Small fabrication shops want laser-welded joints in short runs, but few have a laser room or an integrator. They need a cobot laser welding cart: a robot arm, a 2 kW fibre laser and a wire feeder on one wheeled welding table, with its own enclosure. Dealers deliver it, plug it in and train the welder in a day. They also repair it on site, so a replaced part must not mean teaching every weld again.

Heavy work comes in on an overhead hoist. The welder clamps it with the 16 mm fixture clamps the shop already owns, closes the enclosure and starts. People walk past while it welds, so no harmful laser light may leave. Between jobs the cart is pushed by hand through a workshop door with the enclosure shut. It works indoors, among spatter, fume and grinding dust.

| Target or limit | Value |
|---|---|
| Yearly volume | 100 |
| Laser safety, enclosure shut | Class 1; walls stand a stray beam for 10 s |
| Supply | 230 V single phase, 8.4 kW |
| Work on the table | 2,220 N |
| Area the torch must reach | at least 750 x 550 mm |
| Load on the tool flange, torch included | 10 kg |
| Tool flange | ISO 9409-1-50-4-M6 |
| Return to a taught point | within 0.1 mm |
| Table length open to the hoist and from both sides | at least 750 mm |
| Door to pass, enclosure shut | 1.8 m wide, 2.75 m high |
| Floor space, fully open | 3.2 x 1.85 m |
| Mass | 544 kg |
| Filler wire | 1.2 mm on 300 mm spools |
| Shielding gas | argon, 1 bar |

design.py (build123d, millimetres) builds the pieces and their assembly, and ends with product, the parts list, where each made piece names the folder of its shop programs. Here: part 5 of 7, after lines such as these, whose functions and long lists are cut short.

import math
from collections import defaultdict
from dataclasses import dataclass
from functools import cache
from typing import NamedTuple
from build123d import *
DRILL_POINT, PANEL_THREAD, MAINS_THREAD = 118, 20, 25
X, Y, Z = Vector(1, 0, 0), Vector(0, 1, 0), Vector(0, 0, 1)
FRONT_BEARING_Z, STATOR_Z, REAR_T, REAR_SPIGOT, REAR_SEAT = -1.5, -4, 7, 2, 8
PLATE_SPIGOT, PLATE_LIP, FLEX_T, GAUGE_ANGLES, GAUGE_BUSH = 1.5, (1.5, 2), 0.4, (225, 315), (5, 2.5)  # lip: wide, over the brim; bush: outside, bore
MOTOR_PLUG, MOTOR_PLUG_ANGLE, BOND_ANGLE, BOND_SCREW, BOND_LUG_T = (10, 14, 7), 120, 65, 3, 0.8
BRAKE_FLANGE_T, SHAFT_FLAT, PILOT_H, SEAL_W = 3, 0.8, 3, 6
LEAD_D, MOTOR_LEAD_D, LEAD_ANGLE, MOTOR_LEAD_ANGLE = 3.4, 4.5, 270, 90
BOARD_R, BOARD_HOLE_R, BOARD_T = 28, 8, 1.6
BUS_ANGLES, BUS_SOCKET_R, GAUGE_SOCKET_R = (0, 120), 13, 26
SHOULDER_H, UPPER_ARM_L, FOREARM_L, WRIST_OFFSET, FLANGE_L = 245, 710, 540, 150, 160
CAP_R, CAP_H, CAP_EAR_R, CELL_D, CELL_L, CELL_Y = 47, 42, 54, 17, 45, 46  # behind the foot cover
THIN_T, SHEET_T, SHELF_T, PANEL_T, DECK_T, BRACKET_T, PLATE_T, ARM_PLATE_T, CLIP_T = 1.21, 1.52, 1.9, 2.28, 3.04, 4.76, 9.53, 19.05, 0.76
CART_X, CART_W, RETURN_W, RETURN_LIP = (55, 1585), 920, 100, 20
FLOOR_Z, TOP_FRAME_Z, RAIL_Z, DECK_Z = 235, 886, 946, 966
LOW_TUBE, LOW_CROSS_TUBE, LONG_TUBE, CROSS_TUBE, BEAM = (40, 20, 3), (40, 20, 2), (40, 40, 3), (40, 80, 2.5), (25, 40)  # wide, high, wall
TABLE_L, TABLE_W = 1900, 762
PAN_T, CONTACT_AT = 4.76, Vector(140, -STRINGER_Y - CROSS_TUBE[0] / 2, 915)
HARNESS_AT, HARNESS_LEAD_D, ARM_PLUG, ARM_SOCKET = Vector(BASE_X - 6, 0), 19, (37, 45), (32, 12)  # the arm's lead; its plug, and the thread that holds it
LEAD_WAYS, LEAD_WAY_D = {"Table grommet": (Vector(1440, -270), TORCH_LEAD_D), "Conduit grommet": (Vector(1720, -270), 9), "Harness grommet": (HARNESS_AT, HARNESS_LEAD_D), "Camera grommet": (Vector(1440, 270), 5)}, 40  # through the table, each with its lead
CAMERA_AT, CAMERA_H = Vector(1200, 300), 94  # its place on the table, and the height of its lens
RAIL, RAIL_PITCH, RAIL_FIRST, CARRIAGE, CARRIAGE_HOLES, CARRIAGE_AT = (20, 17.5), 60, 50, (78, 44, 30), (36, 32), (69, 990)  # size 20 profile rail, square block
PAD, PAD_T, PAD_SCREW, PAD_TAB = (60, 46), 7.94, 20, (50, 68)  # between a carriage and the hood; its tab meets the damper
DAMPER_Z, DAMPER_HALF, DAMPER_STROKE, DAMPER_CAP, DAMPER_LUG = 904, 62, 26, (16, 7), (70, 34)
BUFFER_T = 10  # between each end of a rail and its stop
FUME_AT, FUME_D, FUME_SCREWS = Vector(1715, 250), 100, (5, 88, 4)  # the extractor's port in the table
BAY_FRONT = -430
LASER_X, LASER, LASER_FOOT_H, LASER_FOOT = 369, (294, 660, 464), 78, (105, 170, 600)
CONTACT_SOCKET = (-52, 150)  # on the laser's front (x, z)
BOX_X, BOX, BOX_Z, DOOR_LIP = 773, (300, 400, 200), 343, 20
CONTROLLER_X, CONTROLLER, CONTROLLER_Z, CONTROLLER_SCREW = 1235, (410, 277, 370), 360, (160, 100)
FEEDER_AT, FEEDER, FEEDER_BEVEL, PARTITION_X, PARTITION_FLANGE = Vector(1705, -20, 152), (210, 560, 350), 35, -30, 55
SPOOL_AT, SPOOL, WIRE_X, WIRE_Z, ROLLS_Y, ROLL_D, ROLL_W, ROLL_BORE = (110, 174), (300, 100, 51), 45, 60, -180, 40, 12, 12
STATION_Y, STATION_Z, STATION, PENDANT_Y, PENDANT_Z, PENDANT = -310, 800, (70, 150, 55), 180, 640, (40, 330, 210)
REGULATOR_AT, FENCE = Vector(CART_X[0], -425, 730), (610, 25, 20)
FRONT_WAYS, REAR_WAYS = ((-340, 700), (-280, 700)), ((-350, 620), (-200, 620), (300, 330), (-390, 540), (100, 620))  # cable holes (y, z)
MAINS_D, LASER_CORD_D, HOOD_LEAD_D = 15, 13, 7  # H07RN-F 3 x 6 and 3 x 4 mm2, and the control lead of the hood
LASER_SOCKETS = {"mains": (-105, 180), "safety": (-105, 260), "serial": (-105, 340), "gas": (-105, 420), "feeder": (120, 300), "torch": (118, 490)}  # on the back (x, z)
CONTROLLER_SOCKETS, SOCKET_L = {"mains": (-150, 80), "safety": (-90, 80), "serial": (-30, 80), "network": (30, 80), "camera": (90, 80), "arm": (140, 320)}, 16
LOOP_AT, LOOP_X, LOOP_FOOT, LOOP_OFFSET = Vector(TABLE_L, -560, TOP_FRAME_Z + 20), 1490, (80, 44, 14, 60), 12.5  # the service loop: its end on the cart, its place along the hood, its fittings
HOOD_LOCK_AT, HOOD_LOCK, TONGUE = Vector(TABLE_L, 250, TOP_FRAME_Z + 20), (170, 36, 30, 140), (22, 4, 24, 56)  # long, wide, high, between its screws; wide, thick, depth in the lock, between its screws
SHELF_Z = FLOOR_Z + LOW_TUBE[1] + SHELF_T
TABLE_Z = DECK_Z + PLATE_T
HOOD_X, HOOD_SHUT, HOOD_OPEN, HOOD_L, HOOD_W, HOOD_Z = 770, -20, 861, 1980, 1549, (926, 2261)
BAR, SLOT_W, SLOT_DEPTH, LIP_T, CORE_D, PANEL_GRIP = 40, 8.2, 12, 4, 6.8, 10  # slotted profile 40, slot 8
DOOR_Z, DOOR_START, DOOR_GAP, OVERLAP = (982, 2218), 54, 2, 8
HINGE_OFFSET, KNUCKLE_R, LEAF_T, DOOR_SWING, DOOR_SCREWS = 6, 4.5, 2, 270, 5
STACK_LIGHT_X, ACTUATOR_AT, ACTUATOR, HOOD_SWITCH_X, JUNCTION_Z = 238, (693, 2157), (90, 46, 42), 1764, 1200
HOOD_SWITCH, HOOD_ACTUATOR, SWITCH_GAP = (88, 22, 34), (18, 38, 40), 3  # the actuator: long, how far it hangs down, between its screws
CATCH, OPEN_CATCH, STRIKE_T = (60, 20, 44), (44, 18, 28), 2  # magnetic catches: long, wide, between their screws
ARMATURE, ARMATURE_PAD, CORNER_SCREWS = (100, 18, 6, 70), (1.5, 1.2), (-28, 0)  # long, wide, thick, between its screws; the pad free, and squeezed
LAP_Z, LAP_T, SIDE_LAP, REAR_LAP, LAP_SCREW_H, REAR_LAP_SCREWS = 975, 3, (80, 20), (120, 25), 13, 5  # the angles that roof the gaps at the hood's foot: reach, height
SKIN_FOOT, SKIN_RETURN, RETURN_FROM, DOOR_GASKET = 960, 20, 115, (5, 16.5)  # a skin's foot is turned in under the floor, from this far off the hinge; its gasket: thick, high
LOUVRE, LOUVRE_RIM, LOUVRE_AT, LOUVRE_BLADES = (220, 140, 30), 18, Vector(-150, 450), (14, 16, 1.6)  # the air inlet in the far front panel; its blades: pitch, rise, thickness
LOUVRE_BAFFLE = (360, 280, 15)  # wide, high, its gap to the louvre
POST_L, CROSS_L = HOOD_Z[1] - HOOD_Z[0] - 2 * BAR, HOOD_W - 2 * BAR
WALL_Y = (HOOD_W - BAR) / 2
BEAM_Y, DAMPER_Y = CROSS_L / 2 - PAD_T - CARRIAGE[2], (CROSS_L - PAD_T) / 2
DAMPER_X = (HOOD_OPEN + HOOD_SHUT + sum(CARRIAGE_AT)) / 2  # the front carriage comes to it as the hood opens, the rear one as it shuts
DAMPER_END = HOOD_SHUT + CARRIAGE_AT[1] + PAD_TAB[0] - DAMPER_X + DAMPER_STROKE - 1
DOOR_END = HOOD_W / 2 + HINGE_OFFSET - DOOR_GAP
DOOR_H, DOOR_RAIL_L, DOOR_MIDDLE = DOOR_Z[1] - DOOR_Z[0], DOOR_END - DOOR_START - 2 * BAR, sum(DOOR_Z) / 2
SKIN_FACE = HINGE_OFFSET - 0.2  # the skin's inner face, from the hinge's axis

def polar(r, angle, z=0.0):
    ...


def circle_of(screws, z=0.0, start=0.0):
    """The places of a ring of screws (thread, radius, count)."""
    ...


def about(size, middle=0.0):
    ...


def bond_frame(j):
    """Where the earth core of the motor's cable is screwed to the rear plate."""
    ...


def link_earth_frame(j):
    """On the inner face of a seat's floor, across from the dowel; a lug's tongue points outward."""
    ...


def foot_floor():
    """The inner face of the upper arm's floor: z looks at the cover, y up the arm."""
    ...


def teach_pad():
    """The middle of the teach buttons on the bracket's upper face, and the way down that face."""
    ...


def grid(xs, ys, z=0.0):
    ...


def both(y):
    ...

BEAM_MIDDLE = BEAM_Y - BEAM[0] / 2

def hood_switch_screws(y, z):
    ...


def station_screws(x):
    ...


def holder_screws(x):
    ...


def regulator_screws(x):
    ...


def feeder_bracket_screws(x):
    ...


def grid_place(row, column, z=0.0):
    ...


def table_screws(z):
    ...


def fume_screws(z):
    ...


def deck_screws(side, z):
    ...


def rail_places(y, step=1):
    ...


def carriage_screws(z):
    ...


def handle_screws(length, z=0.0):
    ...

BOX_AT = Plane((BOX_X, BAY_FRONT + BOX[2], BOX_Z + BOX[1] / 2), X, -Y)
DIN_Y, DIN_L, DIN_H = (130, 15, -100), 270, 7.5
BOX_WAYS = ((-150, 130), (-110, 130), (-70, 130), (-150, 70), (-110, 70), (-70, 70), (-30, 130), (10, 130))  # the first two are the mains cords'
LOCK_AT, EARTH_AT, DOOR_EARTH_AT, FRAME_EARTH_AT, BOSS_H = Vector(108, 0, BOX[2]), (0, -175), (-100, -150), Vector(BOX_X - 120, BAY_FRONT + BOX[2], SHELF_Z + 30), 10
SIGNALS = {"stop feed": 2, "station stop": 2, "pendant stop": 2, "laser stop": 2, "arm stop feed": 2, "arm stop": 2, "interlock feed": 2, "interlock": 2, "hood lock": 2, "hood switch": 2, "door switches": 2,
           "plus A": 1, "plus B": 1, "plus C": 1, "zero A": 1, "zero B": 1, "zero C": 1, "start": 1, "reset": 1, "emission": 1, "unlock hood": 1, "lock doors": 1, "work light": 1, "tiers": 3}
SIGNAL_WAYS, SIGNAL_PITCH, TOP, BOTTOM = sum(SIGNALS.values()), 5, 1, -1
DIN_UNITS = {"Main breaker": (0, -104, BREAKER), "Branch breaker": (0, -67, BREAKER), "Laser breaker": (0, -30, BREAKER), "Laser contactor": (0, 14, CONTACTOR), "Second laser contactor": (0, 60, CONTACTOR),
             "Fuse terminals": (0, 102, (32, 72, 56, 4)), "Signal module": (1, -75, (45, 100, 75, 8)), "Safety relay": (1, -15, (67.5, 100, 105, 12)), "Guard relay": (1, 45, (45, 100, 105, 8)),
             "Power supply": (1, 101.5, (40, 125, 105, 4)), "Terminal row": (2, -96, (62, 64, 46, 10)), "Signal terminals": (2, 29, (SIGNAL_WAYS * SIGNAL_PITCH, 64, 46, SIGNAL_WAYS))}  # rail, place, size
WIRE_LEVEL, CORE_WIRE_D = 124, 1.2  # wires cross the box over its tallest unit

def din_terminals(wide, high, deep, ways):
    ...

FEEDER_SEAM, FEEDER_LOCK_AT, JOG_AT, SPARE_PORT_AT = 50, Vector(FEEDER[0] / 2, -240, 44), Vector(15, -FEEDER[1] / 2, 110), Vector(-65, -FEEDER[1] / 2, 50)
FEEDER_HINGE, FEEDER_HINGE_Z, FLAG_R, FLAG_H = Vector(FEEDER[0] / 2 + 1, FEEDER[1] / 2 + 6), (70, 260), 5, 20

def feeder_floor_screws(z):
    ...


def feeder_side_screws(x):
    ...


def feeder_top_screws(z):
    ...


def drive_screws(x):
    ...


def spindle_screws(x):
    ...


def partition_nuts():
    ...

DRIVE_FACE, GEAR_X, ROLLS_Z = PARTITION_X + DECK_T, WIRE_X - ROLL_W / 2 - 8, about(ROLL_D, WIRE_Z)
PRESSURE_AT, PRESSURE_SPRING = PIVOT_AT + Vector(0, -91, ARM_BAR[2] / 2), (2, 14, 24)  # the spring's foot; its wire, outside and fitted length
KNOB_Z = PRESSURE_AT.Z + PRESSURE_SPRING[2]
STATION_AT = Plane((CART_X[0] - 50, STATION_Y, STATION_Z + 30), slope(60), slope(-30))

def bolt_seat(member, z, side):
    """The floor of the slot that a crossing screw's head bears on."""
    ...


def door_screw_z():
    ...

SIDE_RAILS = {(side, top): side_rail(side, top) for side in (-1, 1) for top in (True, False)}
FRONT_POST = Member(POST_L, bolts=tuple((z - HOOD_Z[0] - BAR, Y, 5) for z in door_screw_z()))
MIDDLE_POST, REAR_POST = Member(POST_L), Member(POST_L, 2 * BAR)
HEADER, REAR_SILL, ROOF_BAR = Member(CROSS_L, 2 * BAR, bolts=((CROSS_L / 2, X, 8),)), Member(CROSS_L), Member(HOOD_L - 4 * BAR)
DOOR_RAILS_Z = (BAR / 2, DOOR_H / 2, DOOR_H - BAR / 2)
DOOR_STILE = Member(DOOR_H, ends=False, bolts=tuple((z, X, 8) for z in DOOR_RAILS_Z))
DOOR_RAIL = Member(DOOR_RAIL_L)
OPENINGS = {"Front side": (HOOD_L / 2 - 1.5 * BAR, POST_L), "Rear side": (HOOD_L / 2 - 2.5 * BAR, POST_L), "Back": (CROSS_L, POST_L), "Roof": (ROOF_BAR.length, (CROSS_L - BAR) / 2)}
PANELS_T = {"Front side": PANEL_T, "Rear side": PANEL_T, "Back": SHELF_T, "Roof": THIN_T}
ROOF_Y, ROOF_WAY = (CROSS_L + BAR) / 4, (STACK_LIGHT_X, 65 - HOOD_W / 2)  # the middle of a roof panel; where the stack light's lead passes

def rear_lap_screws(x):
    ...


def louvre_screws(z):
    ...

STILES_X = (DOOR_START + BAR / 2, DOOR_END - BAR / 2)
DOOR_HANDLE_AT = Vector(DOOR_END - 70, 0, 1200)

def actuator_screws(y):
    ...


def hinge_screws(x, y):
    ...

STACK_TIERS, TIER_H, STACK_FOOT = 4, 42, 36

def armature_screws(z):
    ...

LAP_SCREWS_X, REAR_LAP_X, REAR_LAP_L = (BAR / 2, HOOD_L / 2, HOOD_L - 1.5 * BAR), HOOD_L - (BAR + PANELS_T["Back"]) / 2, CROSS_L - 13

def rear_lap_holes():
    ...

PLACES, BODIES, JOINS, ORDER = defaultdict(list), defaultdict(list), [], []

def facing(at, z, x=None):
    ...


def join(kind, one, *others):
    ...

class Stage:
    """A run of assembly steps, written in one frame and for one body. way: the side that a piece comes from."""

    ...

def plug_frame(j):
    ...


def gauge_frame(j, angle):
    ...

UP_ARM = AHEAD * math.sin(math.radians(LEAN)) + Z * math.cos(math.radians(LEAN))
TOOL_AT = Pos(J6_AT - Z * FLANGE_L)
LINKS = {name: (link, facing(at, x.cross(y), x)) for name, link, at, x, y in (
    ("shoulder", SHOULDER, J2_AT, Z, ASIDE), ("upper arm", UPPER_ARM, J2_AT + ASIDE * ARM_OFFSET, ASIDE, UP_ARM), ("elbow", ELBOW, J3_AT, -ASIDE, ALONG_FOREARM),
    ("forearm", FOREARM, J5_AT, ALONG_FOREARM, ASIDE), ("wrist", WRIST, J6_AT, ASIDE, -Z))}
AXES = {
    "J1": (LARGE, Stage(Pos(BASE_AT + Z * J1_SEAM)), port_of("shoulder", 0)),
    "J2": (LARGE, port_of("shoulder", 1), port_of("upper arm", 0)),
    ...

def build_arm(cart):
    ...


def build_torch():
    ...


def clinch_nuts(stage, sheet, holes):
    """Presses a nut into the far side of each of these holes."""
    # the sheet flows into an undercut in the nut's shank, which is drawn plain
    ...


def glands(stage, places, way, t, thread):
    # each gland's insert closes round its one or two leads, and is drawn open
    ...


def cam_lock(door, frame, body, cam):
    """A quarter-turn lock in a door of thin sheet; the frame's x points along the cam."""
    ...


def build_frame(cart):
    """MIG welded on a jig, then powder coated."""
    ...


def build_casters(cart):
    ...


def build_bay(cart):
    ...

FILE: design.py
def build_controls(cart):
    wall = CART_X[0]
    join("press", "Front panel-1", *cart.put_all("Grommet", [facing((wall, y, z), -X) for y, z in FRONT_WAYS], -X, 20))
    join("press", "Rear panel-1", *cart.put_all("Grommet", [facing((CART_X[1], y, z), X) for y, z in REAR_WAYS if (y, z) != REAR_WAYS[2]], X, 20))
    glands(cart, [Vector(CART_X[1], *REAR_WAYS[2])], X, PANEL_T, MAINS_THREAD)
    station = cart.aside("Button station set")
    station.put("Station bracket")
    box = station.at(STATION_AT.location)
    box.step([box.copy("Button station"), *(box.copy(name, (0, y, STATION[2])) for name, y in (("Start button", 48), ("Reset button", 8), ("Stop button", -42)))], Z, 30)
    box.screws("Button", 5, 10, grid([0], both(50), -DECK_T), Z)
    cart.fit(station, -X, 100)
    cart.screws("Button", 5, 10, station_screws(wall - DECK_T), X)
    cart.put("Gas regulator", REGULATOR_AT, -X)
    cart.screws("Button", 5, 8, regulator_screws(wall - 2), X)
    holder = cart.put("Pendant holder", way=-X)
    cart.screws("Button", 5, 8, holder_screws(wall - SHEET_T), X)
    pendant = cart.at(Pos(wall - 6 - PENDANT[0] / 2, PENDANT_Y, PENDANT_Z + SHEET_T))
    join("rests", pendant.step([pendant.copy("Pendant"), pendant.copy("Pendant stop button", facing((-PENDANT[0] / 2, -135, 165), -X))], Y, 350)[0], holder)


def build_feeder(cart):
    stand = cart.at(Pos(FEEDER_AT))
    stand.put("Feeder bracket", way=X)
    cart.screws("Button", 5, 12, feeder_bracket_screws(CART_X[1] + BRACKET_T), -X)
    feeder = stand.aside("Wire feeder")
    chassis = feeder.put("Feeder chassis")
    join("weld", chassis, partition := feeder.put("Feeder partition", travel=360))
    hinges = [facing(FEEDER_HINGE + Z * z, Z, -Y) for z in FEEDER_HINGE_Z]
    join("weld", chassis, *feeder.put_all("Hinge post", hinges, Y, 30))
    clinch_nuts(feeder, partition, partition_nuts())
    join("press", partition, feeder.put("Grommet", facing((PARTITION_X, ROLLS_Y, 270), -X), -X, 20))
    join("press", chassis, *feeder.put_all("Clinch nut", feeder_floor_screws(SHEET_T), travel=20))
    for name, at in (("Wire outlet", Vector(WIRE_X, -FEEDER[1] / 2, WIRE_Z)), ("Jog switch", JOG_AT)):
        feeder.put(name, facing(at, -Y, X), -Y, 50)
        feeder.put("Panel nut", facing(at + Y * SHEET_T, Y), Y, 40)
    join("press", chassis, feeder.put("Grommet", facing((-60, -FEEDER[1] / 2, 270), -Y), -Y, 20), feeder.put("Blanking plug", facing(SPARE_PORT_AT, -Y), -Y, 20))
    rolls = dict(zip(("drive roll", "idler roll"), (facing((WIRE_X - ROLL_W / 2, ROLLS_Y, z), X) for z in ROLLS_Z)))
    drive = feeder.aside("Wire drive set")
    drive.step([drive.copy("Wire drive"), drive.copy("Pressure arm", body="pressure arm"), drive.copy("Roll shaft", rolls["drive roll"], "drive roll")], X, 20)
    drive.put("Roll shaft", rolls["idler roll"], X, 60, "idler roll")
    for body, at in rolls.items():
        drive.put("Feed roll", at, X, 30, body)
        drive.put("Roll screw", at * Pos(0, 0, ROLL_W), X, 30, body)
    drive.put("Pressure spring", PRESSURE_AT, travel=60)
    drive.put("Pressure knob", (PRESSURE_AT.X, PRESSURE_AT.Y, KNOB_Z), travel=30)
    feeder.fit(drive, [Z * 15, X * 160])
    spool = facing((DRIVE_FACE, *SPOOL_AT), X, Y)
    feeder.step([feeder.copy("Spool spindle", spool), feeder.copy("Spool hub", spool, "spool")], X, 160)
    feeder.screws("Button", 5, 10, drive_screws(PARTITION_X) + spindle_screws(PARTITION_X), X)
    feeder.put("Wire spool", spool * Pos(0, 0, 12), X, 160, "spool")
    feeder.put("Spool nut", spool * Pos(0, 0, 12 + SPOOL[1]), X, 30, "spool")
    feeder.put("Feeder cover", Rot(0, 0, 180), Z, 360)
    feeder.put("Feeder handle", Z * FEEDER[2], travel=20)
    feeder.screws("Button", 5, 12, feeder_top_screws(FEEDER[2] + 2), -Z)
    feeder.tapping_screws(feeder_side_screws(-FEEDER[0] / 2), X)
    door = feeder.aside("Feeder door set", body="feeder door")
    join("weld", door.put("Feeder door"), *door.put_all("Hinge flag", hinges, X, 30))
    cam_lock(door, facing(FEEDER_LOCK_AT, X, -Z), "feeder lock", "Feeder cam")
    feeder.fit(door, [Z * (FLAG_H + 2), X * 80])
    stand.fit(feeder, X, 250)
    stand.screws("Button", 5, 12, feeder_floor_screws(-BRACKET_T), Z)


PADS = {}


def damper_name(side, end):
    return f"{'near' if side < 0 else 'far'} {'front' if end < 0 else 'rear'} damper"


def build_table(cart):
    cart.put("Table", Z * DECK_Z)
    cart.screws("Flat", 6, 25, table_screws(TABLE_Z), -Z)
    cart.put("Fume spigot", FUME_AT + Z * TABLE_Z)
    cart.screws("Button", 5, 10, fume_screws(TABLE_Z + 1.5), -Z)
    join("press", "Table-1", *(cart.put(name, at + Z * TABLE_Z, travel=30) for name, (at, _) in LEAD_WAYS.items()))
    for side in (-1, 1):
        over = Rot(90 + 90 * side, 0, 0)
        cart.put("Rail beam", Pos(0, side * BEAM_MIDDLE, RAIL_Z) * over)
        cart.put("Side deck", Pos(0, 0, DECK_Z + DECK_T * (side > 0)) * over)
        for length, places in zip((20, 60), deck_screws(side, DECK_Z + DECK_T)):
            cart.screws("Button", 6, length, places, -Z)
        rail = cart.at(Pos(0, side * BEAM_Y, RAIL_Z) * over)
        rail.step([rail.copy("Hood rail"), *(rail.copy("Carriage", X * (HOOD_X + at), "hood") for at in CARRIAGE_AT)], -Y, 50)
        # the two holes that lie under the carriages get their screws too, once the hood has been slid on
        rail.screws("Cap", 5, 20, [at for at in rail_places(8.5 - RAIL[1], 2) if all(abs(at.X - HOOD_X - x) > CARRIAGE[0] / 2 + 5 for x in CARRIAGE_AT)], Y, 40)
        middle = Vector(DAMPER_X, side * DAMPER_Y, DAMPER_Z)
        cart.step([cart.copy("Hood damper", facing(middle, X))] + [cart.copy("Damper rod", facing(middle, X * end), damper_name(side, end)) for end in (-1, 1)], -X, 2 * DAMPER_END)
        for end, at in zip((-1, 1), CARRIAGE_AT):
            cart.put("Panel nut", facing(middle + X * end * PLATE_T / 2, X * end, Y), X * end, DAMPER_END + 5)
            pad = cart.at(facing((HOOD_X + at, side * (BEAM_Y + CARRIAGE[2]), RAIL_Z), Y * side, -X * side), "hood")
            PADS[side, end] = pad.put("Left carriage pad" if end == side else "Right carriage pad", travel=20)
            pad.screws("Flat", 5, 14, carriage_screws(PAD_T), -Z)
        for x, way in ((0, -X), (TABLE_L, X)):
            end = cart.at(facing((x, side * BEAM_MIDDLE, RAIL_Z), way, (Y * side).cross(way)))
            stop = end.aside(f"Rail stop set {len(PLACES['Rail stop']) + 1}")
            join("glue", stop.put("Rail stop"), stop.put("Rail buffer", Z * -BUFFER_T, -Z, 20))
            end.fit(stop, Z, 20)
            end.screws("Button", 5, 20, grid(both(10), [0], PLATE_T), -Z)
    cart.put("Hood switch", (HOOD_SWITCH_X, -BEAM_Y, TOP_FRAME_Z + LONG_TUBE[1] / 2 - 2), -Y, 30)
    cart.screws("Button", 5, 25, hood_switch_screws(-BEAM_Y - 12, TOP_FRAME_Z + LONG_TUBE[1] / 2 - 2), Y, 40)
    for name, row, column in (("Workpiece", 4.4, 2.2), ("Stop post", 3, 0), ("Bar clamp", 4, 0), ("Toggle clamp", 8, 0), ("Fence", 0, 12)):
        join("rests", cart.put(name, grid_place(row, column, TABLE_Z), travel=160), "Table-1")
    join("rests", cart.put("Weld camera", CAMERA_AT + Z * TABLE_Z), "Table-1")


def put_member(stage, name, member, frame, way, travel, nuts=()):
    """Puts a member in place, with the slot nuts that are slid into it first."""
    if not nuts:
        return stage.put(name, frame, way, travel)
    set_ = stage.aside(f"{name} set {len(PLACES[name]) + 1}")
    set_.put(name, frame)
    set_.put_all("Slot nut", nuts, Plane(frame).z_dir, member.length + 20)
    stage.fit(set_, way, travel)


def bolt_member(stage, member, frame, *wanted):
    """Drives the screws that cross a member, for these (side, thread)."""
    for side, d in wanted:
        length = {8: 90 if member.wide > BAR else 45, 6: 35, 5: 30}[d]
        stage.at(frame).screws("Cap", d, length, [bolt_seat(member, z, side) for z, *bolt in member.bolts if bolt == [side, d]], -side, length + 20)


def put_panel(stage, name, frame, way, travel, piece=None):
    panel = stage.aside(f"{name} panel set {len(PLACES[name + ' gasket']) + 1}")
    panel.put(piece or name + " panel", frame)
    panel.steps.append({"put": [panel.copy(name + " gasket", frame)], "in_place": "wound"})
    stage.fit(panel, way, travel)


def slot_nuts(frame, spacing):
    return [frame * Pos(0, y, 0) for y in about(spacing)]


def put_fitting(stage, name, frame, spacing):
    fitting = stage.at(frame)
    fitting.step([fitting.copy(name)] + [fitting.copy("Stack light lens", Z * (STACK_FOOT + k * TIER_H)) for k in range(STACK_TIERS * (name == "Stack light"))], Z, 30)
    fitting.screws("Button", 5, 12, grid([0], about(spacing), 3), -Z, 95)


def rail_name(side, top):
    return f"{'Near' if side < 0 else 'Far'} {'top' if top else 'bottom'} rail"


def build_hood(cart):
    hood = cart.aside("Hood", Pos(HOOD_X, 0, 0), "hood")
    low, high, middle = HOOD_Z[0] + BAR / 2, HOOD_Z[1] - BAR / 2, sum(HOOD_Z) / 2
    stack_light = facing((STACK_LIGHT_X, -WALL_Y, HOOD_Z[1]), Z, -Y)
    actuator = facing((HOOD_SWITCH_X + (HOOD_SWITCH[0] + HOOD_ACTUATOR[0]) / 2 + SWITCH_GAP - HOOD_SHUT, -WALL_Y, HOOD_Z[0]), -Z, Y)
    tongue = facing((HOOD_L - BAR / 2, HOOD_LOCK_AT.Y, HOOD_Z[0]), -Z, -X)
    lap_nuts = {side: [facing((x, side * CROSS_L / 2, LAP_Z + LAP_SCREW_H), -Y * side, X) for x in LAP_SCREWS_X] for side in (-1, 1)}
    work_light = facing((HOOD_L / 2, 0, high - BAR / 2), -Z, Y)
    junction = facing((HOOD_L - 1.5 * BAR, BAR / 2 - WALL_Y, JUNCTION_Z), Y, X)
    switches = [facing((1.5 * BAR, y, high - BAR / 2), -Z, X) for y in both(HOOD_W / 2 + HINGE_OFFSET - ACTUATOR_AT[0])]
    loop, hood_magnet = facing((LOOP_X, -WALL_Y, HOOD_Z[0]), -Z, Y), facing((HOOD_L - BAR, 0, low), -X, Z)
    magnets = {side: facing((DOOR_END - BAR - HINGE_OFFSET, side * HOOD_W / 2, high), Y * side, Z) for side in (-1, 1)}
    open_catch = facing((DAMPER_X - PLATE_T / 2 - HOOD_OPEN - OPEN_CATCH[0] / 2, WALL_Y, HOOD_Z[0]), -Z, Y)
    corners = {side: [facing((HOOD_L - BAR + x, side * HOOD_W / 2, high), Y * side, Z) for x in CORNER_SCREWS] for side in (-1, 1)}
    rails = {(side, top): facing((0, side * WALL_Y, high if top else low), X, Y) for side, top in SIDE_RAILS}
    for side in (-1, 1):
        wall, y = hood.aside(rail_name(side, True).split()[0] + " wall"), side * WALL_Y
        put_member(wall, rail_name(side, False), SIDE_RAILS[side, False], rails[side, False], Z, 50, slot_nuts(actuator, HOOD_ACTUATOR[2]) + slot_nuts(loop, LOOP_FOOT[3]) if side < 0 else slot_nuts(open_catch, OPEN_CATCH[2]))
        for (name, x), nut in zip((("Front post", BAR / 2), ("Middle post", HOOD_L / 2), ("Rear post", HOOD_L - BAR)), lap_nuts[side]):
            put_member(wall, name, REAR_POST, facing((x, y, low + BAR / 2), Z, -X * side), Z, 50, [nut] + slot_nuts(junction, 100) * (side < 0 and name == "Rear post"))
        bolt_member(wall, SIDE_RAILS[side, False], rails[side, False], (-Y, 8))
        for name, start in (("Front side", BAR), ("Rear side", (HOOD_L + BAR) / 2)):
            put_panel(wall, name, facing((start + OPENINGS[name][0] / 2, y, middle), -Y, X), Z, POST_L + 30, "Vented side panel" * (side > 0 and name == "Front side"))
        put_member(wall, rail_name(side, True), SIDE_RAILS[side, True], rails[side, True], Z, 50, slot_nuts(magnets[side], CATCH[2]) + corners[side] + slot_nuts(stack_light, 62) * (side < 0))
        bolt_member(wall, SIDE_RAILS[side, True], rails[side, True], (Y, 8))
        hood.fit(wall, Y * side, 60)
        if side < 0:
            headers = [facing((x, -CROSS_L / 2, high), Y, way) for x, way in ((BAR, -X), (HOOD_L - BAR, X))]
            put_member(hood, "Header", HEADER, headers[0], Y, 50, [nut for frame in switches for nut in slot_nuts(frame, 60)])
            hood.put("Header", headers[1], Y, 50)
            put_member(hood, "Rear sill", REAR_SILL, facing((HOOD_L - BAR / 2, -CROSS_L / 2, low), Y, X), Y, 50, slot_nuts(hood_magnet, CATCH[2]) + slot_nuts(tongue, TONGUE[3]))
        for top in (True, False):
            bolt_member(hood, SIDE_RAILS[side, top], rails[side, top], (X * side, 8))
        if side < 0:
            put_panel(hood, "Back", facing((HOOD_L - BAR / 2, 0, middle), X, Y), Y, CROSS_L + 30)
            put_panel(hood, "Roof", Pos(HOOD_L / 2, -ROOF_Y, high), Y, CROSS_L + 30, "Near roof panel")
            join("press", "Near roof panel-1", hood.put("Roof grommet", (*ROOF_WAY, high + PANELS_T["Roof"] / 2), travel=40))
            put_member(hood, "Roof bar", ROOF_BAR, facing((2 * BAR, 0, high), X, Y), Y, CROSS_L / 2 + 50, slot_nuts(work_light, 860))
            for frame in headers:
                bolt_member(hood, HEADER, frame, (X, 8))
            put_panel(hood, "Roof", Pos(HOOD_L / 2, ROOF_Y, high), Y, CROSS_L / 2 + 30)
    join("press", "Near bottom rail-1", hood.put("Lead sleeve", (LOOP_X, LOOP_OFFSET - WALL_Y, HOOD_Z[0]), -Z, 50))
    for name, frame, spacing in (("Stack light", stack_light, 62), ("Hood actuator", actuator, HOOD_ACTUATOR[2]), ("Lock tongue", tongue, TONGUE[3]), ("Work light", work_light, 860), ("Junction box", junction, 100), ("Loop fitting", loop, LOOP_FOOT[3]),
                                 ("Hood magnet", hood_magnet, CATCH[2]), ("Open catch", open_catch, OPEN_CATCH[2]), *(("Door magnet", frame, CATCH[2]) for frame in magnets.values()), *(("Door switch", frame, 60) for frame in switches)):
        put_fitting(hood, name, frame, spacing)
    for side in (-1, 1):
        hood.put("Corner cover", facing((HOOD_L - BAR, side * HOOD_W / 2, high), Y * side, X), Y * side, 20)
        hood.screws("Button", 5, 12, [nut.position + Y * side * DECK_T for nut in corners[side]], -Y * side)
        join("glue", rail_name(side, False) + "-1", hood.put("Pierced side seal" if side < 0 else "Side seal", (0, side * CROSS_L / 2, low + BAR / 2), travel=30))
        hood.put("Near side lap" if side < 0 else "Far side lap", facing((0, side * CROSS_L / 2, LAP_Z), Z, -X * side), -Y * side, 30)
        hood.screws("Button", 5, 10, [nut.position - Y * side * LAP_T for nut in lap_nuts[side]], Y * side)
    lap = hood.aside("Rear lap set", facing((REAR_LAP_X, 0, LAP_Z + LAP_T), Z, Y))
    clinch_nuts(lap, angle := lap.put("Rear lap"), rear_lap_holes())
    join("glue", angle, lap.put("Rear seal", way=-Z, travel=30))
    hood.fit(lap, Z, 50)
    hood.screws("Button", 5, 10, rear_lap_screws(REAR_LAP_X + PANELS_T["Back"]), -X)
    inlet = hood.at(facing((BAR + OPENINGS["Front side"][0] / 2, WALL_Y - PANELS_T["Front side"] / 2, middle), -Y, X) * Pos(LOUVRE_AT))
    inlet.put("Air louvre", travel=40)
    inlet.screws("Button", 5, 10, louvre_screws(-PANELS_T["Front side"]), Z)
    baffle_z = LOUVRE[2] + LOUVRE_BAFFLE[2]
    inlet.put_all("Baffle spacer", louvre_screws(LOUVRE[2]), travel=40)
    inlet.put("Louvre baffle", Z * baffle_z, travel=40)
    inlet.screws("Button", 5, 25, louvre_screws(baffle_z + PANEL_T), -Z)
    cart.fit(hood, Z, 900)
    hood = cart.at(Pos(HOOD_X, 0, 0), "hood")
    for side in (-1, 1):
        bolt_member(hood, SIDE_RAILS[side, False], rails[side, False], (X * side, 6))
        build_door(hood, side)
        bolt_member(hood, FRONT_POST, facing((BAR / 2, side * WALL_Y, low + BAR / 2), Z, -X * side), (Y, 5))


def hinge_axis(side):
    return Vector(HOOD_X - HINGE_OFFSET, side * (HOOD_W / 2 + HINGE_OFFSET), 0)


def build_door(hood, side):
    name, inner = "near" if side < 0 else "far", Y * side
    door = hood.aside(f"{name.capitalize()} door", Pos(hinge_axis(side) - X * HOOD_X), name + " door")
    frame_y, back = side * (SKIN_FACE + BAR / 2), SKIN_FACE - PANEL_T
    rails = [facing((DOOR_START + BAR, frame_y, DOOR_Z[0] + z), X, Z if z > DOOR_H / 2 else -Z) for z in DOOR_RAILS_Z]
    armature = facing((DOOR_END - BAR - ARMATURE[0] / 2, side * (SKIN_FACE + BAR), DOOR_Z[1] - BAR / 2), inner, X)
    door.put("Door rail", rails[1])
    for x, out in zip(STILES_X, (-X, X)):
        stile = facing((x, frame_y, DOOR_Z[0]), Z, out)
        put_member(door, "Door stile", DOOR_STILE, stile, out, 50, [facing((x, side * SKIN_FACE, z), -inner, X) for z in door_screw_z()])
        if out.X < 0:
            door.put("Door rail", rails[0], X, 50)
            put_member(door, "Door rail", DOOR_RAIL, rails[2], X, 50, [armature * Pos(at) * Rot(0, 0, 90) for at in armature_screws(0)])
        bolt_member(door, DOOR_STILE, stile, (X, 8))
    keeper = door.at(armature)
    keeper.put("Armature pad", travel=20)
    keeper.put("Armature plate", Z * ARMATURE_PAD[1], travel=20)
    keeper.screws("Flat", 5, 14, armature_screws(ARMATURE_PAD[1] + ARMATURE[2]), -Z)
    skin_copy = door.put(f"{name.capitalize()} door skin", facing((0, side * (back if side < 0 else SKIN_FACE), 0), -Y, X), -inner, 30)
    join("glue", skin_copy, door.put("Strike plate", facing((DOOR_END - BAR, side * back, HOOD_Z[1] - BAR / 2), -inner, X), -inner, 20))
    join("glue", skin_copy, door.put("Door gasket", facing((0, side * (SKIN_FACE + DOOR_GASKET[0] * (side > 0)), 0), -Y, X), inner, 50))
    if side < 0:
        door.put("Lap strip", facing((0, PANEL_T - back, 0), -Y, X), -inner, 20)
    door.screws("Button", 5, 12, [Vector(STILES_X[1], side * (back - PANEL_T * (side < 0)), z) for z in door_screw_z()], inner)
    door.put("Door actuator", facing((ACTUATOR_AT[0], side * SKIN_FACE, ACTUATOR_AT[1]), inner, X), inner, 50)
    door.screws("Button", 5, 10, actuator_screws(side * back), inner)
    handle = door.at(facing(DOOR_HANDLE_AT + inner * back, -inner, X))
    handle.put("Bow handle", travel=20)
    handle.screws("Button", 5, 10, handle_screws(120, -PANEL_T), Z, 60)
    hinge = door.at(Pos(0, 0, DOOR_MIDDLE) * Rot(90 - 90 * side, 0, 0))
    hinge.step([hinge.copy("Hinge door leaf"), hinge.copy("Hinge hood leaf", body="hood")], -Y, 20)
    hinge.screws("Button", 5, 12, hinge_screws(STILES_X[0], back - LEAF_T), Y)
    hood.fit(door, inner, 60)


def lay_out():
    cart = Stage()
    for build in (build_frame, build_casters, build_bay, build_controls, build_feeder, build_table, build_arm):
        build(cart)
    build_torch()
    build_hood(cart)


def copies(name, piece):
    return [place * piece for place in PLACES[name]]


# ---------------------------------------------------------------- cables
# A strand is a twisted set of 600 V cross-linked ETFE cores, without a jacket, three times as thick as one of them: six (three phases, earth, the brake's pair) of
# 0.62 mm2 (1.27) for J1 and J2, of 0.38 mm2 (1.09) for J3, of 0.24 mm2 (0.94) for the wrist, and five of 0.13 mm2 (0.8) for the bus. The crimped contacts go into their plugs after threading.
STRANDS = {"J1": (4, polar(5.8, 105)), "J2": (4, polar(5.8, 285)), "J3": (3.5, polar(5.6, 195)), "J4": (3, polar(2.3, 150)), "J5": (3, polar(2.3, 240)), "J6": (3, polar(2.3, 330)),
           "bus": (2.5, polar(2.3, 60))}  # each: diameter, place in the harness
LINK_WAYS = {"J3": ("upper arm", ((15, 40), (15, 105), (10, 560), (18, UPPER_ARM_L - 34)), Y), "J5": ("forearm", ((-250, 0), (-100, -18), (-34, -25)), X)}


def via(stage, at, way):
    return [stage.body, stage.point(at), (stage.point(way) - stage.frame.position).normalized()]


def reverse(points):
    return [[body, at, -way] for body, at, way in points[::-1]]


def cable(d, finish, *points):
    """Bare places lie on the cart; a point without a direction takes it from its neighbours."""
    rows = [["cart", Vector(p), None] if isinstance(p, (tuple, Vector)) else [p[0], Vector(p[1]), Vector(p[2]) if len(p) > 2 else None] for p in points]
    for k, row in enumerate(rows):
        near = [other[1] for other in rows[max(k - 1, 0):k + 2]]
        row[2] = (sum(((b - a).normalized() for a, b in zip(near, near[1:])), Vector()) if row[2] is None else row[2]).normalized()
    return {"d": d, "finish": finish, "through": rows}


def approach(axis, slot):
    """The harness on its way to a module, inside the link before it."""
    if axis == "J1":
        return [via(Stage(), HARNESS_AT + slot + Z * (TABLE_Z + 1), Z)]
    name, places, way = LINK_WAYS.get(axis, (None, (), None))
    return [via(Stage(LINKS[name][1], name), Vector(at) + Z * slot.X + way.cross(Z) * slot.Y, way) for at in places]


def tube_way(axis, slot):
    """Through a module's centre tube, in which the harness twists; J4's is entered from its output."""
    j, fixed, turning = AXES[axis]
    slot = Vector(slot.X, -slot.Y) if axis == "J4" else slot
    points = [via(fixed, slot + Z * (j.board_z + 6), Z), via(turning, slot + Z * (j.top_z + PILOT_H + 2), Z)]
    return reverse(points) if axis == "J4" else points


def behind(axis, slot):
    j, fixed, _ = AXES[axis]
    return via(fixed, Vector(slot.X, -slot.Y if axis == "J4" else slot.Y, j.board_z - 14), -Z if axis == "J4" else Z)


def board_socket(axis, angle, sense):
    j, fixed, _ = AXES[axis]
    return via(fixed, polar(BUS_SOCKET_R, angle, j.board_z - BOARD_T - 2.2), polar(sense, angle))


def module_leads(j, fixed):
    """Phases, brake and earth to the module's socket, and the two gauges to its board."""
    plug, bond, back = fixed.at(plug_frame(j)), fixed.at(bond_frame(j)), -MOTOR_PLUG[1] / 2
    lead, notch, sensor = polar(j.motor_lead_r, MOTOR_LEAD_ANGLE), polar(max(j.motor_lead_r, j.plug_r - 1), MOTOR_LEAD_ANGLE, j.back_z + 4), polar(j.lead_r, LEAD_ANGLE)
    cables = [cable(2.4, "red rubber", via(fixed, lead + Z * (STATOR_Z - j.stator[2]), -Z), via(fixed, lead + Z * j.brake_z, -Z), via(fixed, notch, -Z), via(plug, (0, back, -4), Y)),
              cable(1.2, "blue rubber", via(plug, (-3, back - 4, 0), -Z), via(plug, (-3, back, -4), Y)),
              cable(1.2, "green rubber", via(bond, (0, 4.6, -7), -Z), via(bond, (0, 4.6, 3 - j.brake[1]), -Z), via(plug, (3, back, -4), Y))]
    for angle, beside in zip(GAUGE_ANGLES, both(0.7)):
        gauge, down = fixed.at(gauge_frame(j, angle)), sensor + X * beside
        along, turn = Y * -math.copysign(1, beside), polar(j.gauge_r, LEAD_ANGLE + 18 * beside, j.diaphragm_z - 1)
        cables.append(cable(1, "white rubber", via(gauge, along * 2 - Z * 0.8, along), via(fixed, turn, down + Z * turn.Z - turn), via(fixed, down + Z * j.brim_z, -Z),
                            via(fixed, down + Z * j.back_z, -Z), via(fixed, polar(GAUGE_SOCKET_R, LEAD_ANGLE, j.board_z + 1.5) + X * 3 * beside, -sensor)))
    return cables


def harness():
    """The arm's lead from its plug to the table; from there a motor, earth and brake strand to each joint, the bus from board to board, and each module's own leads."""
    # the braided sleeve that guards the strands in the centre tubes, and the plugs at their ends, aren't drawn
    axes = list(AXES)
    cables = [cable(HARNESS_LEAD_D, "black rubber", ["cart", controller_socket("arm") + Y * ARM_PLUG[1], Y], (1450, 5, 715), ["cart", HARNESS_AT + Z * 860, Z], ["cart", HARNESS_AT + Z * (TABLE_Z + 1), Z])]
    for k, axis in enumerate(axes):
        (j, fixed, _), (d, slot), way = AXES[axis], STRANDS[axis], []
        for before in axes[:k]:
            way += approach(before, slot) + (tube_way(before, slot) + [behind(before, slot)] if before == "J4" else [behind(before, slot)] + tube_way(before, slot))
        way += tube_way(axis, slot) + [via(fixed, Vector(slot.X, -slot.Y, j.board_z - 2), -Z)] if axis == "J4" else approach(axis, slot)
        plug, bend, mouth = fixed.at(plug_frame(j)), 3.2 * d, Vector(0, MOTOR_PLUG[1] / 2, -MOTOR_PLUG[2] / 2)
        rising = mouth + (Y - Z) * bend
        outward = Vector(j.plug_r, rising.Y).normalized()
        cables.append(cable(d, "orange rubber", *way, via(plug, rising - (outward + Z) * bend, outward), via(plug, rising, Z), via(plug, mouth, -Y), via(plug, mouth - Y * 5, -Y)))
        cables += module_leads(j, fixed)
    # the elbow carries no module, so its earth wire runs back through J3 to that module's lug
    j, fixed, elbow = AXES["J3"]
    lug, bond, slot = elbow.at(link_earth_frame(j)), fixed.at(bond_frame(j)), polar(j.tube[0] / 2 - 2.5, BOND_ANGLE)
    cables.append(cable(1.2, "green rubber", via(lug, (0, 14, 1.6), Y), via(lug, (0, 19, 14), Z), via(elbow, polar(14, 160, j.top_z + j.floor_t + 26), X), *reverse(tube_way("J3", slot)),
                        via(fixed, slot + Z * (j.board_z - 4), -Z), via(bond, (0, 4.6, j.board_z - j.brake_z - 4), Z), via(bond, (0, 4.6, -7), Z)))
    (d, slot), way = STRANDS["bus"], []
    for axis in axes:
        way += tube_way(axis, slot) if axis == "J4" else approach(axis, slot) + [behind(axis, slot)]
        cables.append(cable(d, "violet rubber", *way, board_socket(axis, BUS_ANGLES[0], 1)))
        way = [board_socket(axis, BUS_ANGLES[1], -1)] + ([behind(axis, slot)] if axis == "J4" else tube_way(axis, slot))
    tool, (pad, down) = Stage(TOOL_AT, "flange"), teach_pad()
    out = [via(tool, (0, 0, 6), -Z), via(tool, (0, 0, -3), -Z), via(tool, (0, -14, -26), (0, -1, -1)), via(tool, (-4, -32, -43), (-0.5, -1, -0.7)), via(tool, (-60, -45, -45), (-1, 0, 0.4)), via(tool, (-72, -14, -12), (0.6, 1, 0.3))]
    return cables + [cable(d, "grey rubber", *way[:-1], *out, via(tool, pad - down * 35 + Y.cross(down) * 3, down))]


def backup_leads():
    """Each cell feeds the bus's fifth core through its own fuse and diode; that core keeps only the memory of each board's controller alive."""
    # their leads end in a small plug on the bus, which isn't drawn
    foot, z = Stage(LINKS["upper arm"][1] * foot_floor().location, "upper arm"), CAP_H + CELL_D / 2 - 3
    splice = ["upper arm", approach("J3", STRANDS["bus"][1])[1][1] + UP_ARM * 30, UP_ARM]
    return [cable(1.2, colour + " rubber", via(foot, (x + beside, CELL_Y + CELL_L, z), Y), via(foot, (x + beside, CELL_Y + CELL_L + 14, z - 12), Y * 0.4 - Z), splice)
            for x in about(CELL_D + 1) for beside, colour in zip(both(2), ("red", "black"))]

def controller_socket(name):
    return Vector(CONTROLLER_X, BAY_FRONT, CONTROLLER_Z) + Vector(CONTROLLER_SOCKETS[name][0], CONTROLLER[1] + SOCKET_L, CONTROLLER_SOCKETS[name][1])


def laser_socket(name):
    return Vector(LASER_X, BAY_FRONT, SHELF_Z) + Vector(LASER_SOCKETS[name][0], LASER[1] + SOCKET_L, LASER_SOCKETS[name][1])


def terminal(name, row, k):
    """The mouth of a terminal in the electrical box; row: 1 at the top, -1 at the bottom."""
    rail, x, size = DIN_UNITS[name]
    return din_terminals(*size)[2 * k + (row > 0)] + Vector(x, DIN_Y[rail], SHEET_T)


def box_way(k, end=None, beside=0):
    """Out through a gland of the electrical box, and along its side to the back; a thin lead begins at this terminal."""
    box, (y, z) = Stage(BOX_AT.location), BOX_WAYS[k]
    wall, lane = -BOX[0] / 2, -62 - 20 * (z > 100)
    way = [via(box, (wall + 12, y + beside, z), -X), via(box, (wall - 26, y + beside, z), -X), via(box, (wall + lane, y + beside, z - 55), -Z), via(box, (wall + lane, y + beside, -10), -Z)]
    return way if end is None else [via(box, end - Z * 2, Z), *way]


def signal(name, row):
    """The first way of a signal's terminals, as terminal() takes it."""
    names = list(SIGNALS)
    return "Signal terminals", row, sum(SIGNALS[other] for other in names[:names.index(name)])


# each control lead: its gland, its place in the gland, and the terminals that its cores end on; one that comes in at the top goes on from the lead at the bottom
CONTROL_LEADS = {
    "station": (4, 3, {"stop feed": BOTTOM, "station stop": BOTTOM, "plus A": BOTTOM, "start": BOTTOM, "reset": BOTTOM}),
    "controller": (3, 3, {"station stop": TOP, "pendant stop": BOTTOM, "arm stop feed": BOTTOM, "arm stop": BOTTOM}),
    "laser": (3, -3, {"pendant stop": TOP, "laser stop": BOTTOM, "interlock feed": BOTTOM, "interlock": BOTTOM, "plus B": TOP, "emission": TOP}),
    "hood lock": (7, 3, {"plus B": BOTTOM, "zero A": BOTTOM, "hood lock": BOTTOM, "unlock hood": BOTTOM}),
    "hood switch": (4, -3, {"plus C": TOP, "zero B": BOTTOM, "hood lock": TOP, "hood switch": BOTTOM}),
    "hood": (5, 0, {"plus C": BOTTOM, "zero C": BOTTOM, "hood switch": TOP, "door switches": BOTTOM, "lock doors": BOTTOM, "work light": BOTTOM, "emission": BOTTOM, "tiers": BOTTOM})}


def control_way(name):
    gland, beside, _ = CONTROL_LEADS[name]
    return box_way(gland, beside=beside)


def box_links():
    """Each link between two units: its colour, its number of wires side by side, and the first terminal at each end."""
    row, fuse, supply, stop, guard, module = "Terminal row", "Fuse terminals", "Power supply", "Safety relay", "Guard relay", "Signal module"
    main, branch, laser, first, second = "Main breaker", "Branch breaker", "Laser breaker", "Laser contactor", "Second laser contactor"
    mains = [((row, TOP, 0), (main, BOTTOM, 0)), ((main, TOP, 0), (laser, TOP, 0)), ((laser, BOTTOM, 0), (first, TOP, 0)), ((first, BOTTOM, 0), (second, TOP, 0)), ((second, BOTTOM, 0), (row, TOP, 3)),
             ((main, TOP, 0), (branch, TOP, 0)), ((branch, BOTTOM, 0), (row, TOP, 5)), ((branch, BOTTOM, 0), (supply, BOTTOM, 0))]
    plus = [((supply, TOP, 0), (fuse, TOP, 0)), ((fuse, BOTTOM, 1), (guard, TOP, 0)), ((fuse, BOTTOM, 2), (module, TOP, 0)), ((fuse, BOTTOM, 3), signal("plus A", TOP)), *(((fuse, BOTTOM, 0), (stop, TOP, k)) for k in (0, 6, 7))]
    zero = [*(((supply, TOP, 2), (unit, TOP, 1)) for unit in (stop, guard, module)), *(((supply, TOP, 3), end) for end in (signal("zero A", TOP), (first, BOTTOM, 3), (second, BOTTOM, 3)))]
    # both channels: the three stop buttons into the safety relay, the guards into the guard relay, the controller's stop input, and the laser's interlock through both relays
    channels = [((stop, TOP, 2), signal("stop feed", TOP)), (signal("laser stop", TOP), (stop, TOP, 4)), (signal("door switches", TOP), (guard, TOP, 4)),
                (signal("arm stop feed", TOP), (stop, TOP, 8)), ((stop, BOTTOM, 8), signal("arm stop", TOP)),
                (signal("interlock feed", TOP), (guard, TOP, 6)), ((guard, BOTTOM, 6), (stop, TOP, 10)), ((stop, BOTTOM, 10), signal("interlock", TOP))]
    coils = [((stop, BOTTOM, 6), (first, TOP, 3)), ((stop, BOTTOM, 7), (second, TOP, 3))]
    # Reset reaches the safety relay only through both contactors' mirror contacts, so a welded one can't be reset
    reset = [(signal("reset", TOP), (first, TOP, 2)), ((first, BOTTOM, 2), (second, TOP, 2)), ((second, BOTTOM, 2), (stop, BOTTOM, 0)), (signal("reset", TOP), (guard, BOTTOM, 0))]
    inputs = [(signal("start", TOP), (module, TOP, 2)), ((stop, BOTTOM, 1), (module, TOP, 3)), ((guard, BOTTOM, 1), (module, TOP, 4))]
    outputs = [("white", SIGNALS[name], (module, BOTTOM, k), signal(name, TOP)) for k, name in enumerate(("unlock hood", "lock doors", "work light", "tiers"))]
    groups = (("brown", 2, mains), ("red", 1, plus + coils), ("blue", 1, zero), ("yellow", 2, channels), ("white", 1, reset + inputs))
    # the supply's case and its 0 V are earthed; each earth wire has a clamp of its own
    earth = [("green", 1, (supply, BOTTOM, 2), (row, TOP, 9)), ("green", 1, signal("zero C", TOP), (row, TOP, 7))]
    return [(colour, poles, *ends) for colour, poles, group in groups for ends in group] + outputs + earth


def box_wiring():
    box, cables, row = Stage(BOX_AT.location), [], "Terminal row"
    for colour, poles, a, b in box_links():
        for pole in range(poles):
            start, end = (terminal(name, level, k + pole) - Z * 2 for name, level, k in (a, b))
            run, level = Vector(end.X - start.X, end.Y - start.Y), WIRE_LEVEL + 3 * (len(cables) % 9)
            over = [Vector(start.X, start.Y, level) + run * share for share in ((0.3, 0.7) if run.length > 70 else (0.5,))]
            cables.append(cable(3.5 if colour == "brown" else 2, ("blue" if pole and colour == "brown" else colour) + " rubber", via(box, start, Z), *(via(box, at, run) for at in over), via(box, end, -Z)))
    # the sheath of each cord and lead ends inside its gland, and its cores go on to their terminals
    for way, (d, ways, earth_side) in enumerate(((4, (0, 1, 2), BOTTOM), (4, (3, 4, 2), TOP), (2.5, (5, 6, 7), BOTTOM))):
        for colour, side, k, beside in zip(("brown", "blue", "green"), (BOTTOM, BOTTOM, earth_side), ways, circle_of((0, 0.75 * d, 3))):
            (body, at, out), mouth = box_way(way)[0], terminal(row, side, k)
            cables.append(cable(d, colour + " rubber", via(box, mouth - Z * 2, Z), via(box, mouth + Z * 28, Z), [body, at + Vector(0, beside.X, beside.Y), out]))
    for name, (gland, _, cores) in CONTROL_LEADS.items():
        body, at, out = control_way(name)[0]
        mouths = [terminal(unit, level, k + way) for core, side in cores.items() for unit, level, k in [signal(core, side)] for way in range(SIGNALS[core])]
        for k, (mouth, beside) in enumerate(zip(mouths, circle_of((0, 1.8, len(mouths))))):
            lane = Vector(mouth.X - 25, mouth.Y, BOX_WAYS[gland][1] + CORE_WIRE_D * k)
            cables.append(cable(CORE_WIRE_D, "grey rubber", via(box, mouth - Z * 2, Z), via(box, lane, -X), [body, at + Vector(0, beside.X, beside.Y), out]))
    earth, door_earth, door = terminal(row, BOTTOM, 9), terminal(row, BOTTOM, 8), Stage(BOX_AT.location, "box door")
    door_lug, frame_lug = Vector(*DOOR_EARTH_AT, BOX[2] - SHEET_T - BOSS_H - 2.5) + Y * 14, FRAME_EARTH_AT + Y * (BOSS_H + 4) + Z * 14
    return cables + [cable(3.5, "green rubber", via(box, earth, Z), via(box, earth + Vector(10, -14, 16), X - Y), via(box, earth + Vector(44, -18, -6), X - Z), via(box, Vector(*EARTH_AT, SHEET_T + 2.5) + Y * 14, -Y)),
                     cable(3.5, "green rubber", via(box, door_earth, Z), via(box, door_earth + Vector(10, 40, 90), Z + Y), via(box, door_lug + Vector(-10, 110, -30), Z - X),
                           via(door, door_lug + Vector(0, 40, 0), -Y), via(door, door_lug, -Y)),
                     cable(6.5, "green rubber", *box_way(6, terminal(row, TOP, 8)), (580, -170, 440), ["cart", frame_lug, -Z])]


def cart_cables():
    front, rear, grey, black = CART_X[0], CART_X[1], "grey rubber", "black rubber"
    plug = lambda at: [["cart", at + Y * 25, -Y], ["cart", at, -Y]]
    wall = lambda x, way, sense: [["cart", (x + gap * sense, *way), X * sense] for gap in (-12, 20 if way == REAR_WAYS[2] else 12)]
    feeder, station = Stage(Pos(FEEDER_AT)), Stage(STATION_AT.location)
    pendant = Vector(front - 6 - PENDANT[0] / 2, PENDANT_Y - PENDANT[1] / 2, PENDANT_Z + 60)
    return [
        cable(MAINS_D, black, *box_way(0), ["cart", (760, -20, 345), (1, 0.5, 0)], (1350, 290, 330), *wall(rear, REAR_WAYS[2], 1), (1715, 350, 200), ["cart", (1800, 440, 8), (1, 1, 0)], ["cart", (1900, 700, 8), Y]),
        cable(LASER_CORD_D, black, *box_way(1), (560, 280, 431), ["cart", (420, 370, 437), -X], *plug(laser_socket("mains"))),
        cable(8, "white rubber", *box_way(2), (700, -90, 470), ["cart", (980, -50, 445), X], *plug(controller_socket("mains"))),
        cable(5, "white rubber", *control_way("controller"), (700, -70, 400), ["cart", (1060, -30, 420), X], *plug(controller_socket("safety"))),
        cable(5, "white rubber", *control_way("laser"), (580, 260, 480), ["cart", (420, 350, 517), -X], *plug(laser_socket("safety"))),
        cable(5, "white rubber", *control_way("station"), (570, -120, 760), ["cart", (400, -200, 840), -X], (200, -260, 825), (130, -280, 740), *wall(front, FRONT_WAYS[1], -1), (-40, -230, 730), (-40, -190, 830),
              via(station, (0, STATION[1] / 2, 28), -Y)),
        cable(5, "yellow rubber", *control_way("hood switch"), (800, -110, 640), ["cart", (1400, -100, 600), X], *wall(rear, REAR_WAYS[1], 1), (1622, -205, 655), (1600, -230, 840), (1615, -420, 874), (1630, -660, 874), (1670, -BEAM_Y - 11, 880),
              ["cart", (HOOD_SWITCH_X - HOOD_SWITCH[0] / 2, -BEAM_Y - 11, TOP_FRAME_Z + 18), X]),
        cable(HOOD_LEAD_D, black, *control_way("hood"), (800, -130, 520), ["cart", (1400, -115, 540), X], (1490, -280, 600), *wall(rear, REAR_WAYS[0], 1), (1630, -355, 665), (1606, -370, 830), (1640, -470, 874), (1740, -540, 885), ["cart", LOOP_AT - X * 55, X], ["cart", LOOP_AT + X * LOOP_FOOT[2], X]),
        cable(5, "yellow rubber", *control_way("hood lock"), (800, -80, 670), ["cart", (1400, 100, 620), X], *wall(rear, REAR_WAYS[4], 1), (1625, 100, 660), (1650, 100, 830), (1720, 100, 868), (1880, 105, 868), (1915, 125, 890),
              ["cart", HOOD_LOCK_AT + Vector(HOOD_LOCK[2] / 2, -HOOD_LOCK[0] / 2), Y]),
        cable(5, "white rubber", *box_way(7, terminal("Signal module", TOP, 7), -3), (700, -100, 530), ["cart", (1160, -20, 470), X], *plug(controller_socket("network"))),
        cable(5, black, *reverse(plug(controller_socket("camera"))), (1360, 180, 560), *(["cart", LEAD_WAYS["Camera grommet"][0] + Z * z, Z] for z in (DECK_Z - 20, TABLE_Z + 20)),
              ["cart", CAMERA_AT + Vector(35, 0, TABLE_Z + CAMERA_H), -X]),
        cable(5, grey, *reverse(plug(controller_socket("serial"))), (1100, 120, 500), ["cart", (500, 390, 580), -X], *plug(laser_socket("serial"))),
        cable(7, grey, ["cart", pendant, -Y], (40, -120, 560), (44, -400, 450), (52, -474, 350), (120, -480, 280), ["cart", (260, -478, 266), X], (700, -450, 263), (930, -440, 290), ["cart", (CONTROLLER_X - CONTROLLER[0] / 2, BAY_FRONT + 50, CONTROLLER_Z + 30), X]),
        cable(6, "blue rubber", ["cart", REGULATOR_AT + Vector(-20, 18, 79), Y], (12, -365, 790), (-10, -345, 730), *wall(front, FRONT_WAYS[0], 1), (150, -250, 700), (160, 250, 690), ["cart", (240, 340, 677), X], *plug(laser_socket("gas"))),
        cable(6, "blue rubber", ["cart", REGULATOR_AT + Vector(-36, 0, 67), -X], (-14, -400, 765), (40, -340, 600), (42, -100, 400), (42, 440, 280), ["cart", (200, 560, 3), (1, 0.5, 0)]),
        cable(7, black, *reverse(plug(laser_socket("feeder"))), (600, 400, 500), (1350, 200, 420), (1495, -120, 470), (1520, -330, 530), *wall(rear, REAR_WAYS[3], 1), via(feeder, (-60, -FEEDER[1] / 2 - 60, 310), -Z + Y * 0.4),
              via(feeder, (-60, -FEEDER[1] / 2, 270), Y), via(feeder, (PARTITION_X, ROLLS_Y, 270), X), via(feeder, (DRIVE_FACE + 27, ROLLS_Y + 20, 240), -Z)),
        cable(3, black, via(feeder, JOG_AT + Y * 22, Y), via(feeder, JOG_AT + Vector(-20, 36, 70), Z), via(feeder, (DRIVE_FACE + 22, ROLLS_Y - 30, 262), Y), via(feeder, (DRIVE_FACE + 22, ROLLS_Y + 8, 240), -Z)),
        cable(12, black, ["cart", (LASER_X + CONTACT_SOCKET[0], BAY_FRONT, SHELF_Z + CONTACT_SOCKET[1]), -Y], (275, -490, 355), (200, -440, 285), (130, -380, 330), (115, -400, 700),
              ["cart", CONTACT_AT - Y * (BOSS_H + 7) - Z * 14, Z]),
        cable(1.2, "copper", via(feeder, (WIRE_X, SPOOL_AT[0], SPOOL_AT[1] - SPOOL[0] / 2 + 24), -Y), via(feeder, (WIRE_X, ROLLS_Y + 62, WIRE_Z), -Y), via(feeder, (WIRE_X, -FEEDER[1] / 2 - 30, WIRE_Z), -Y))]
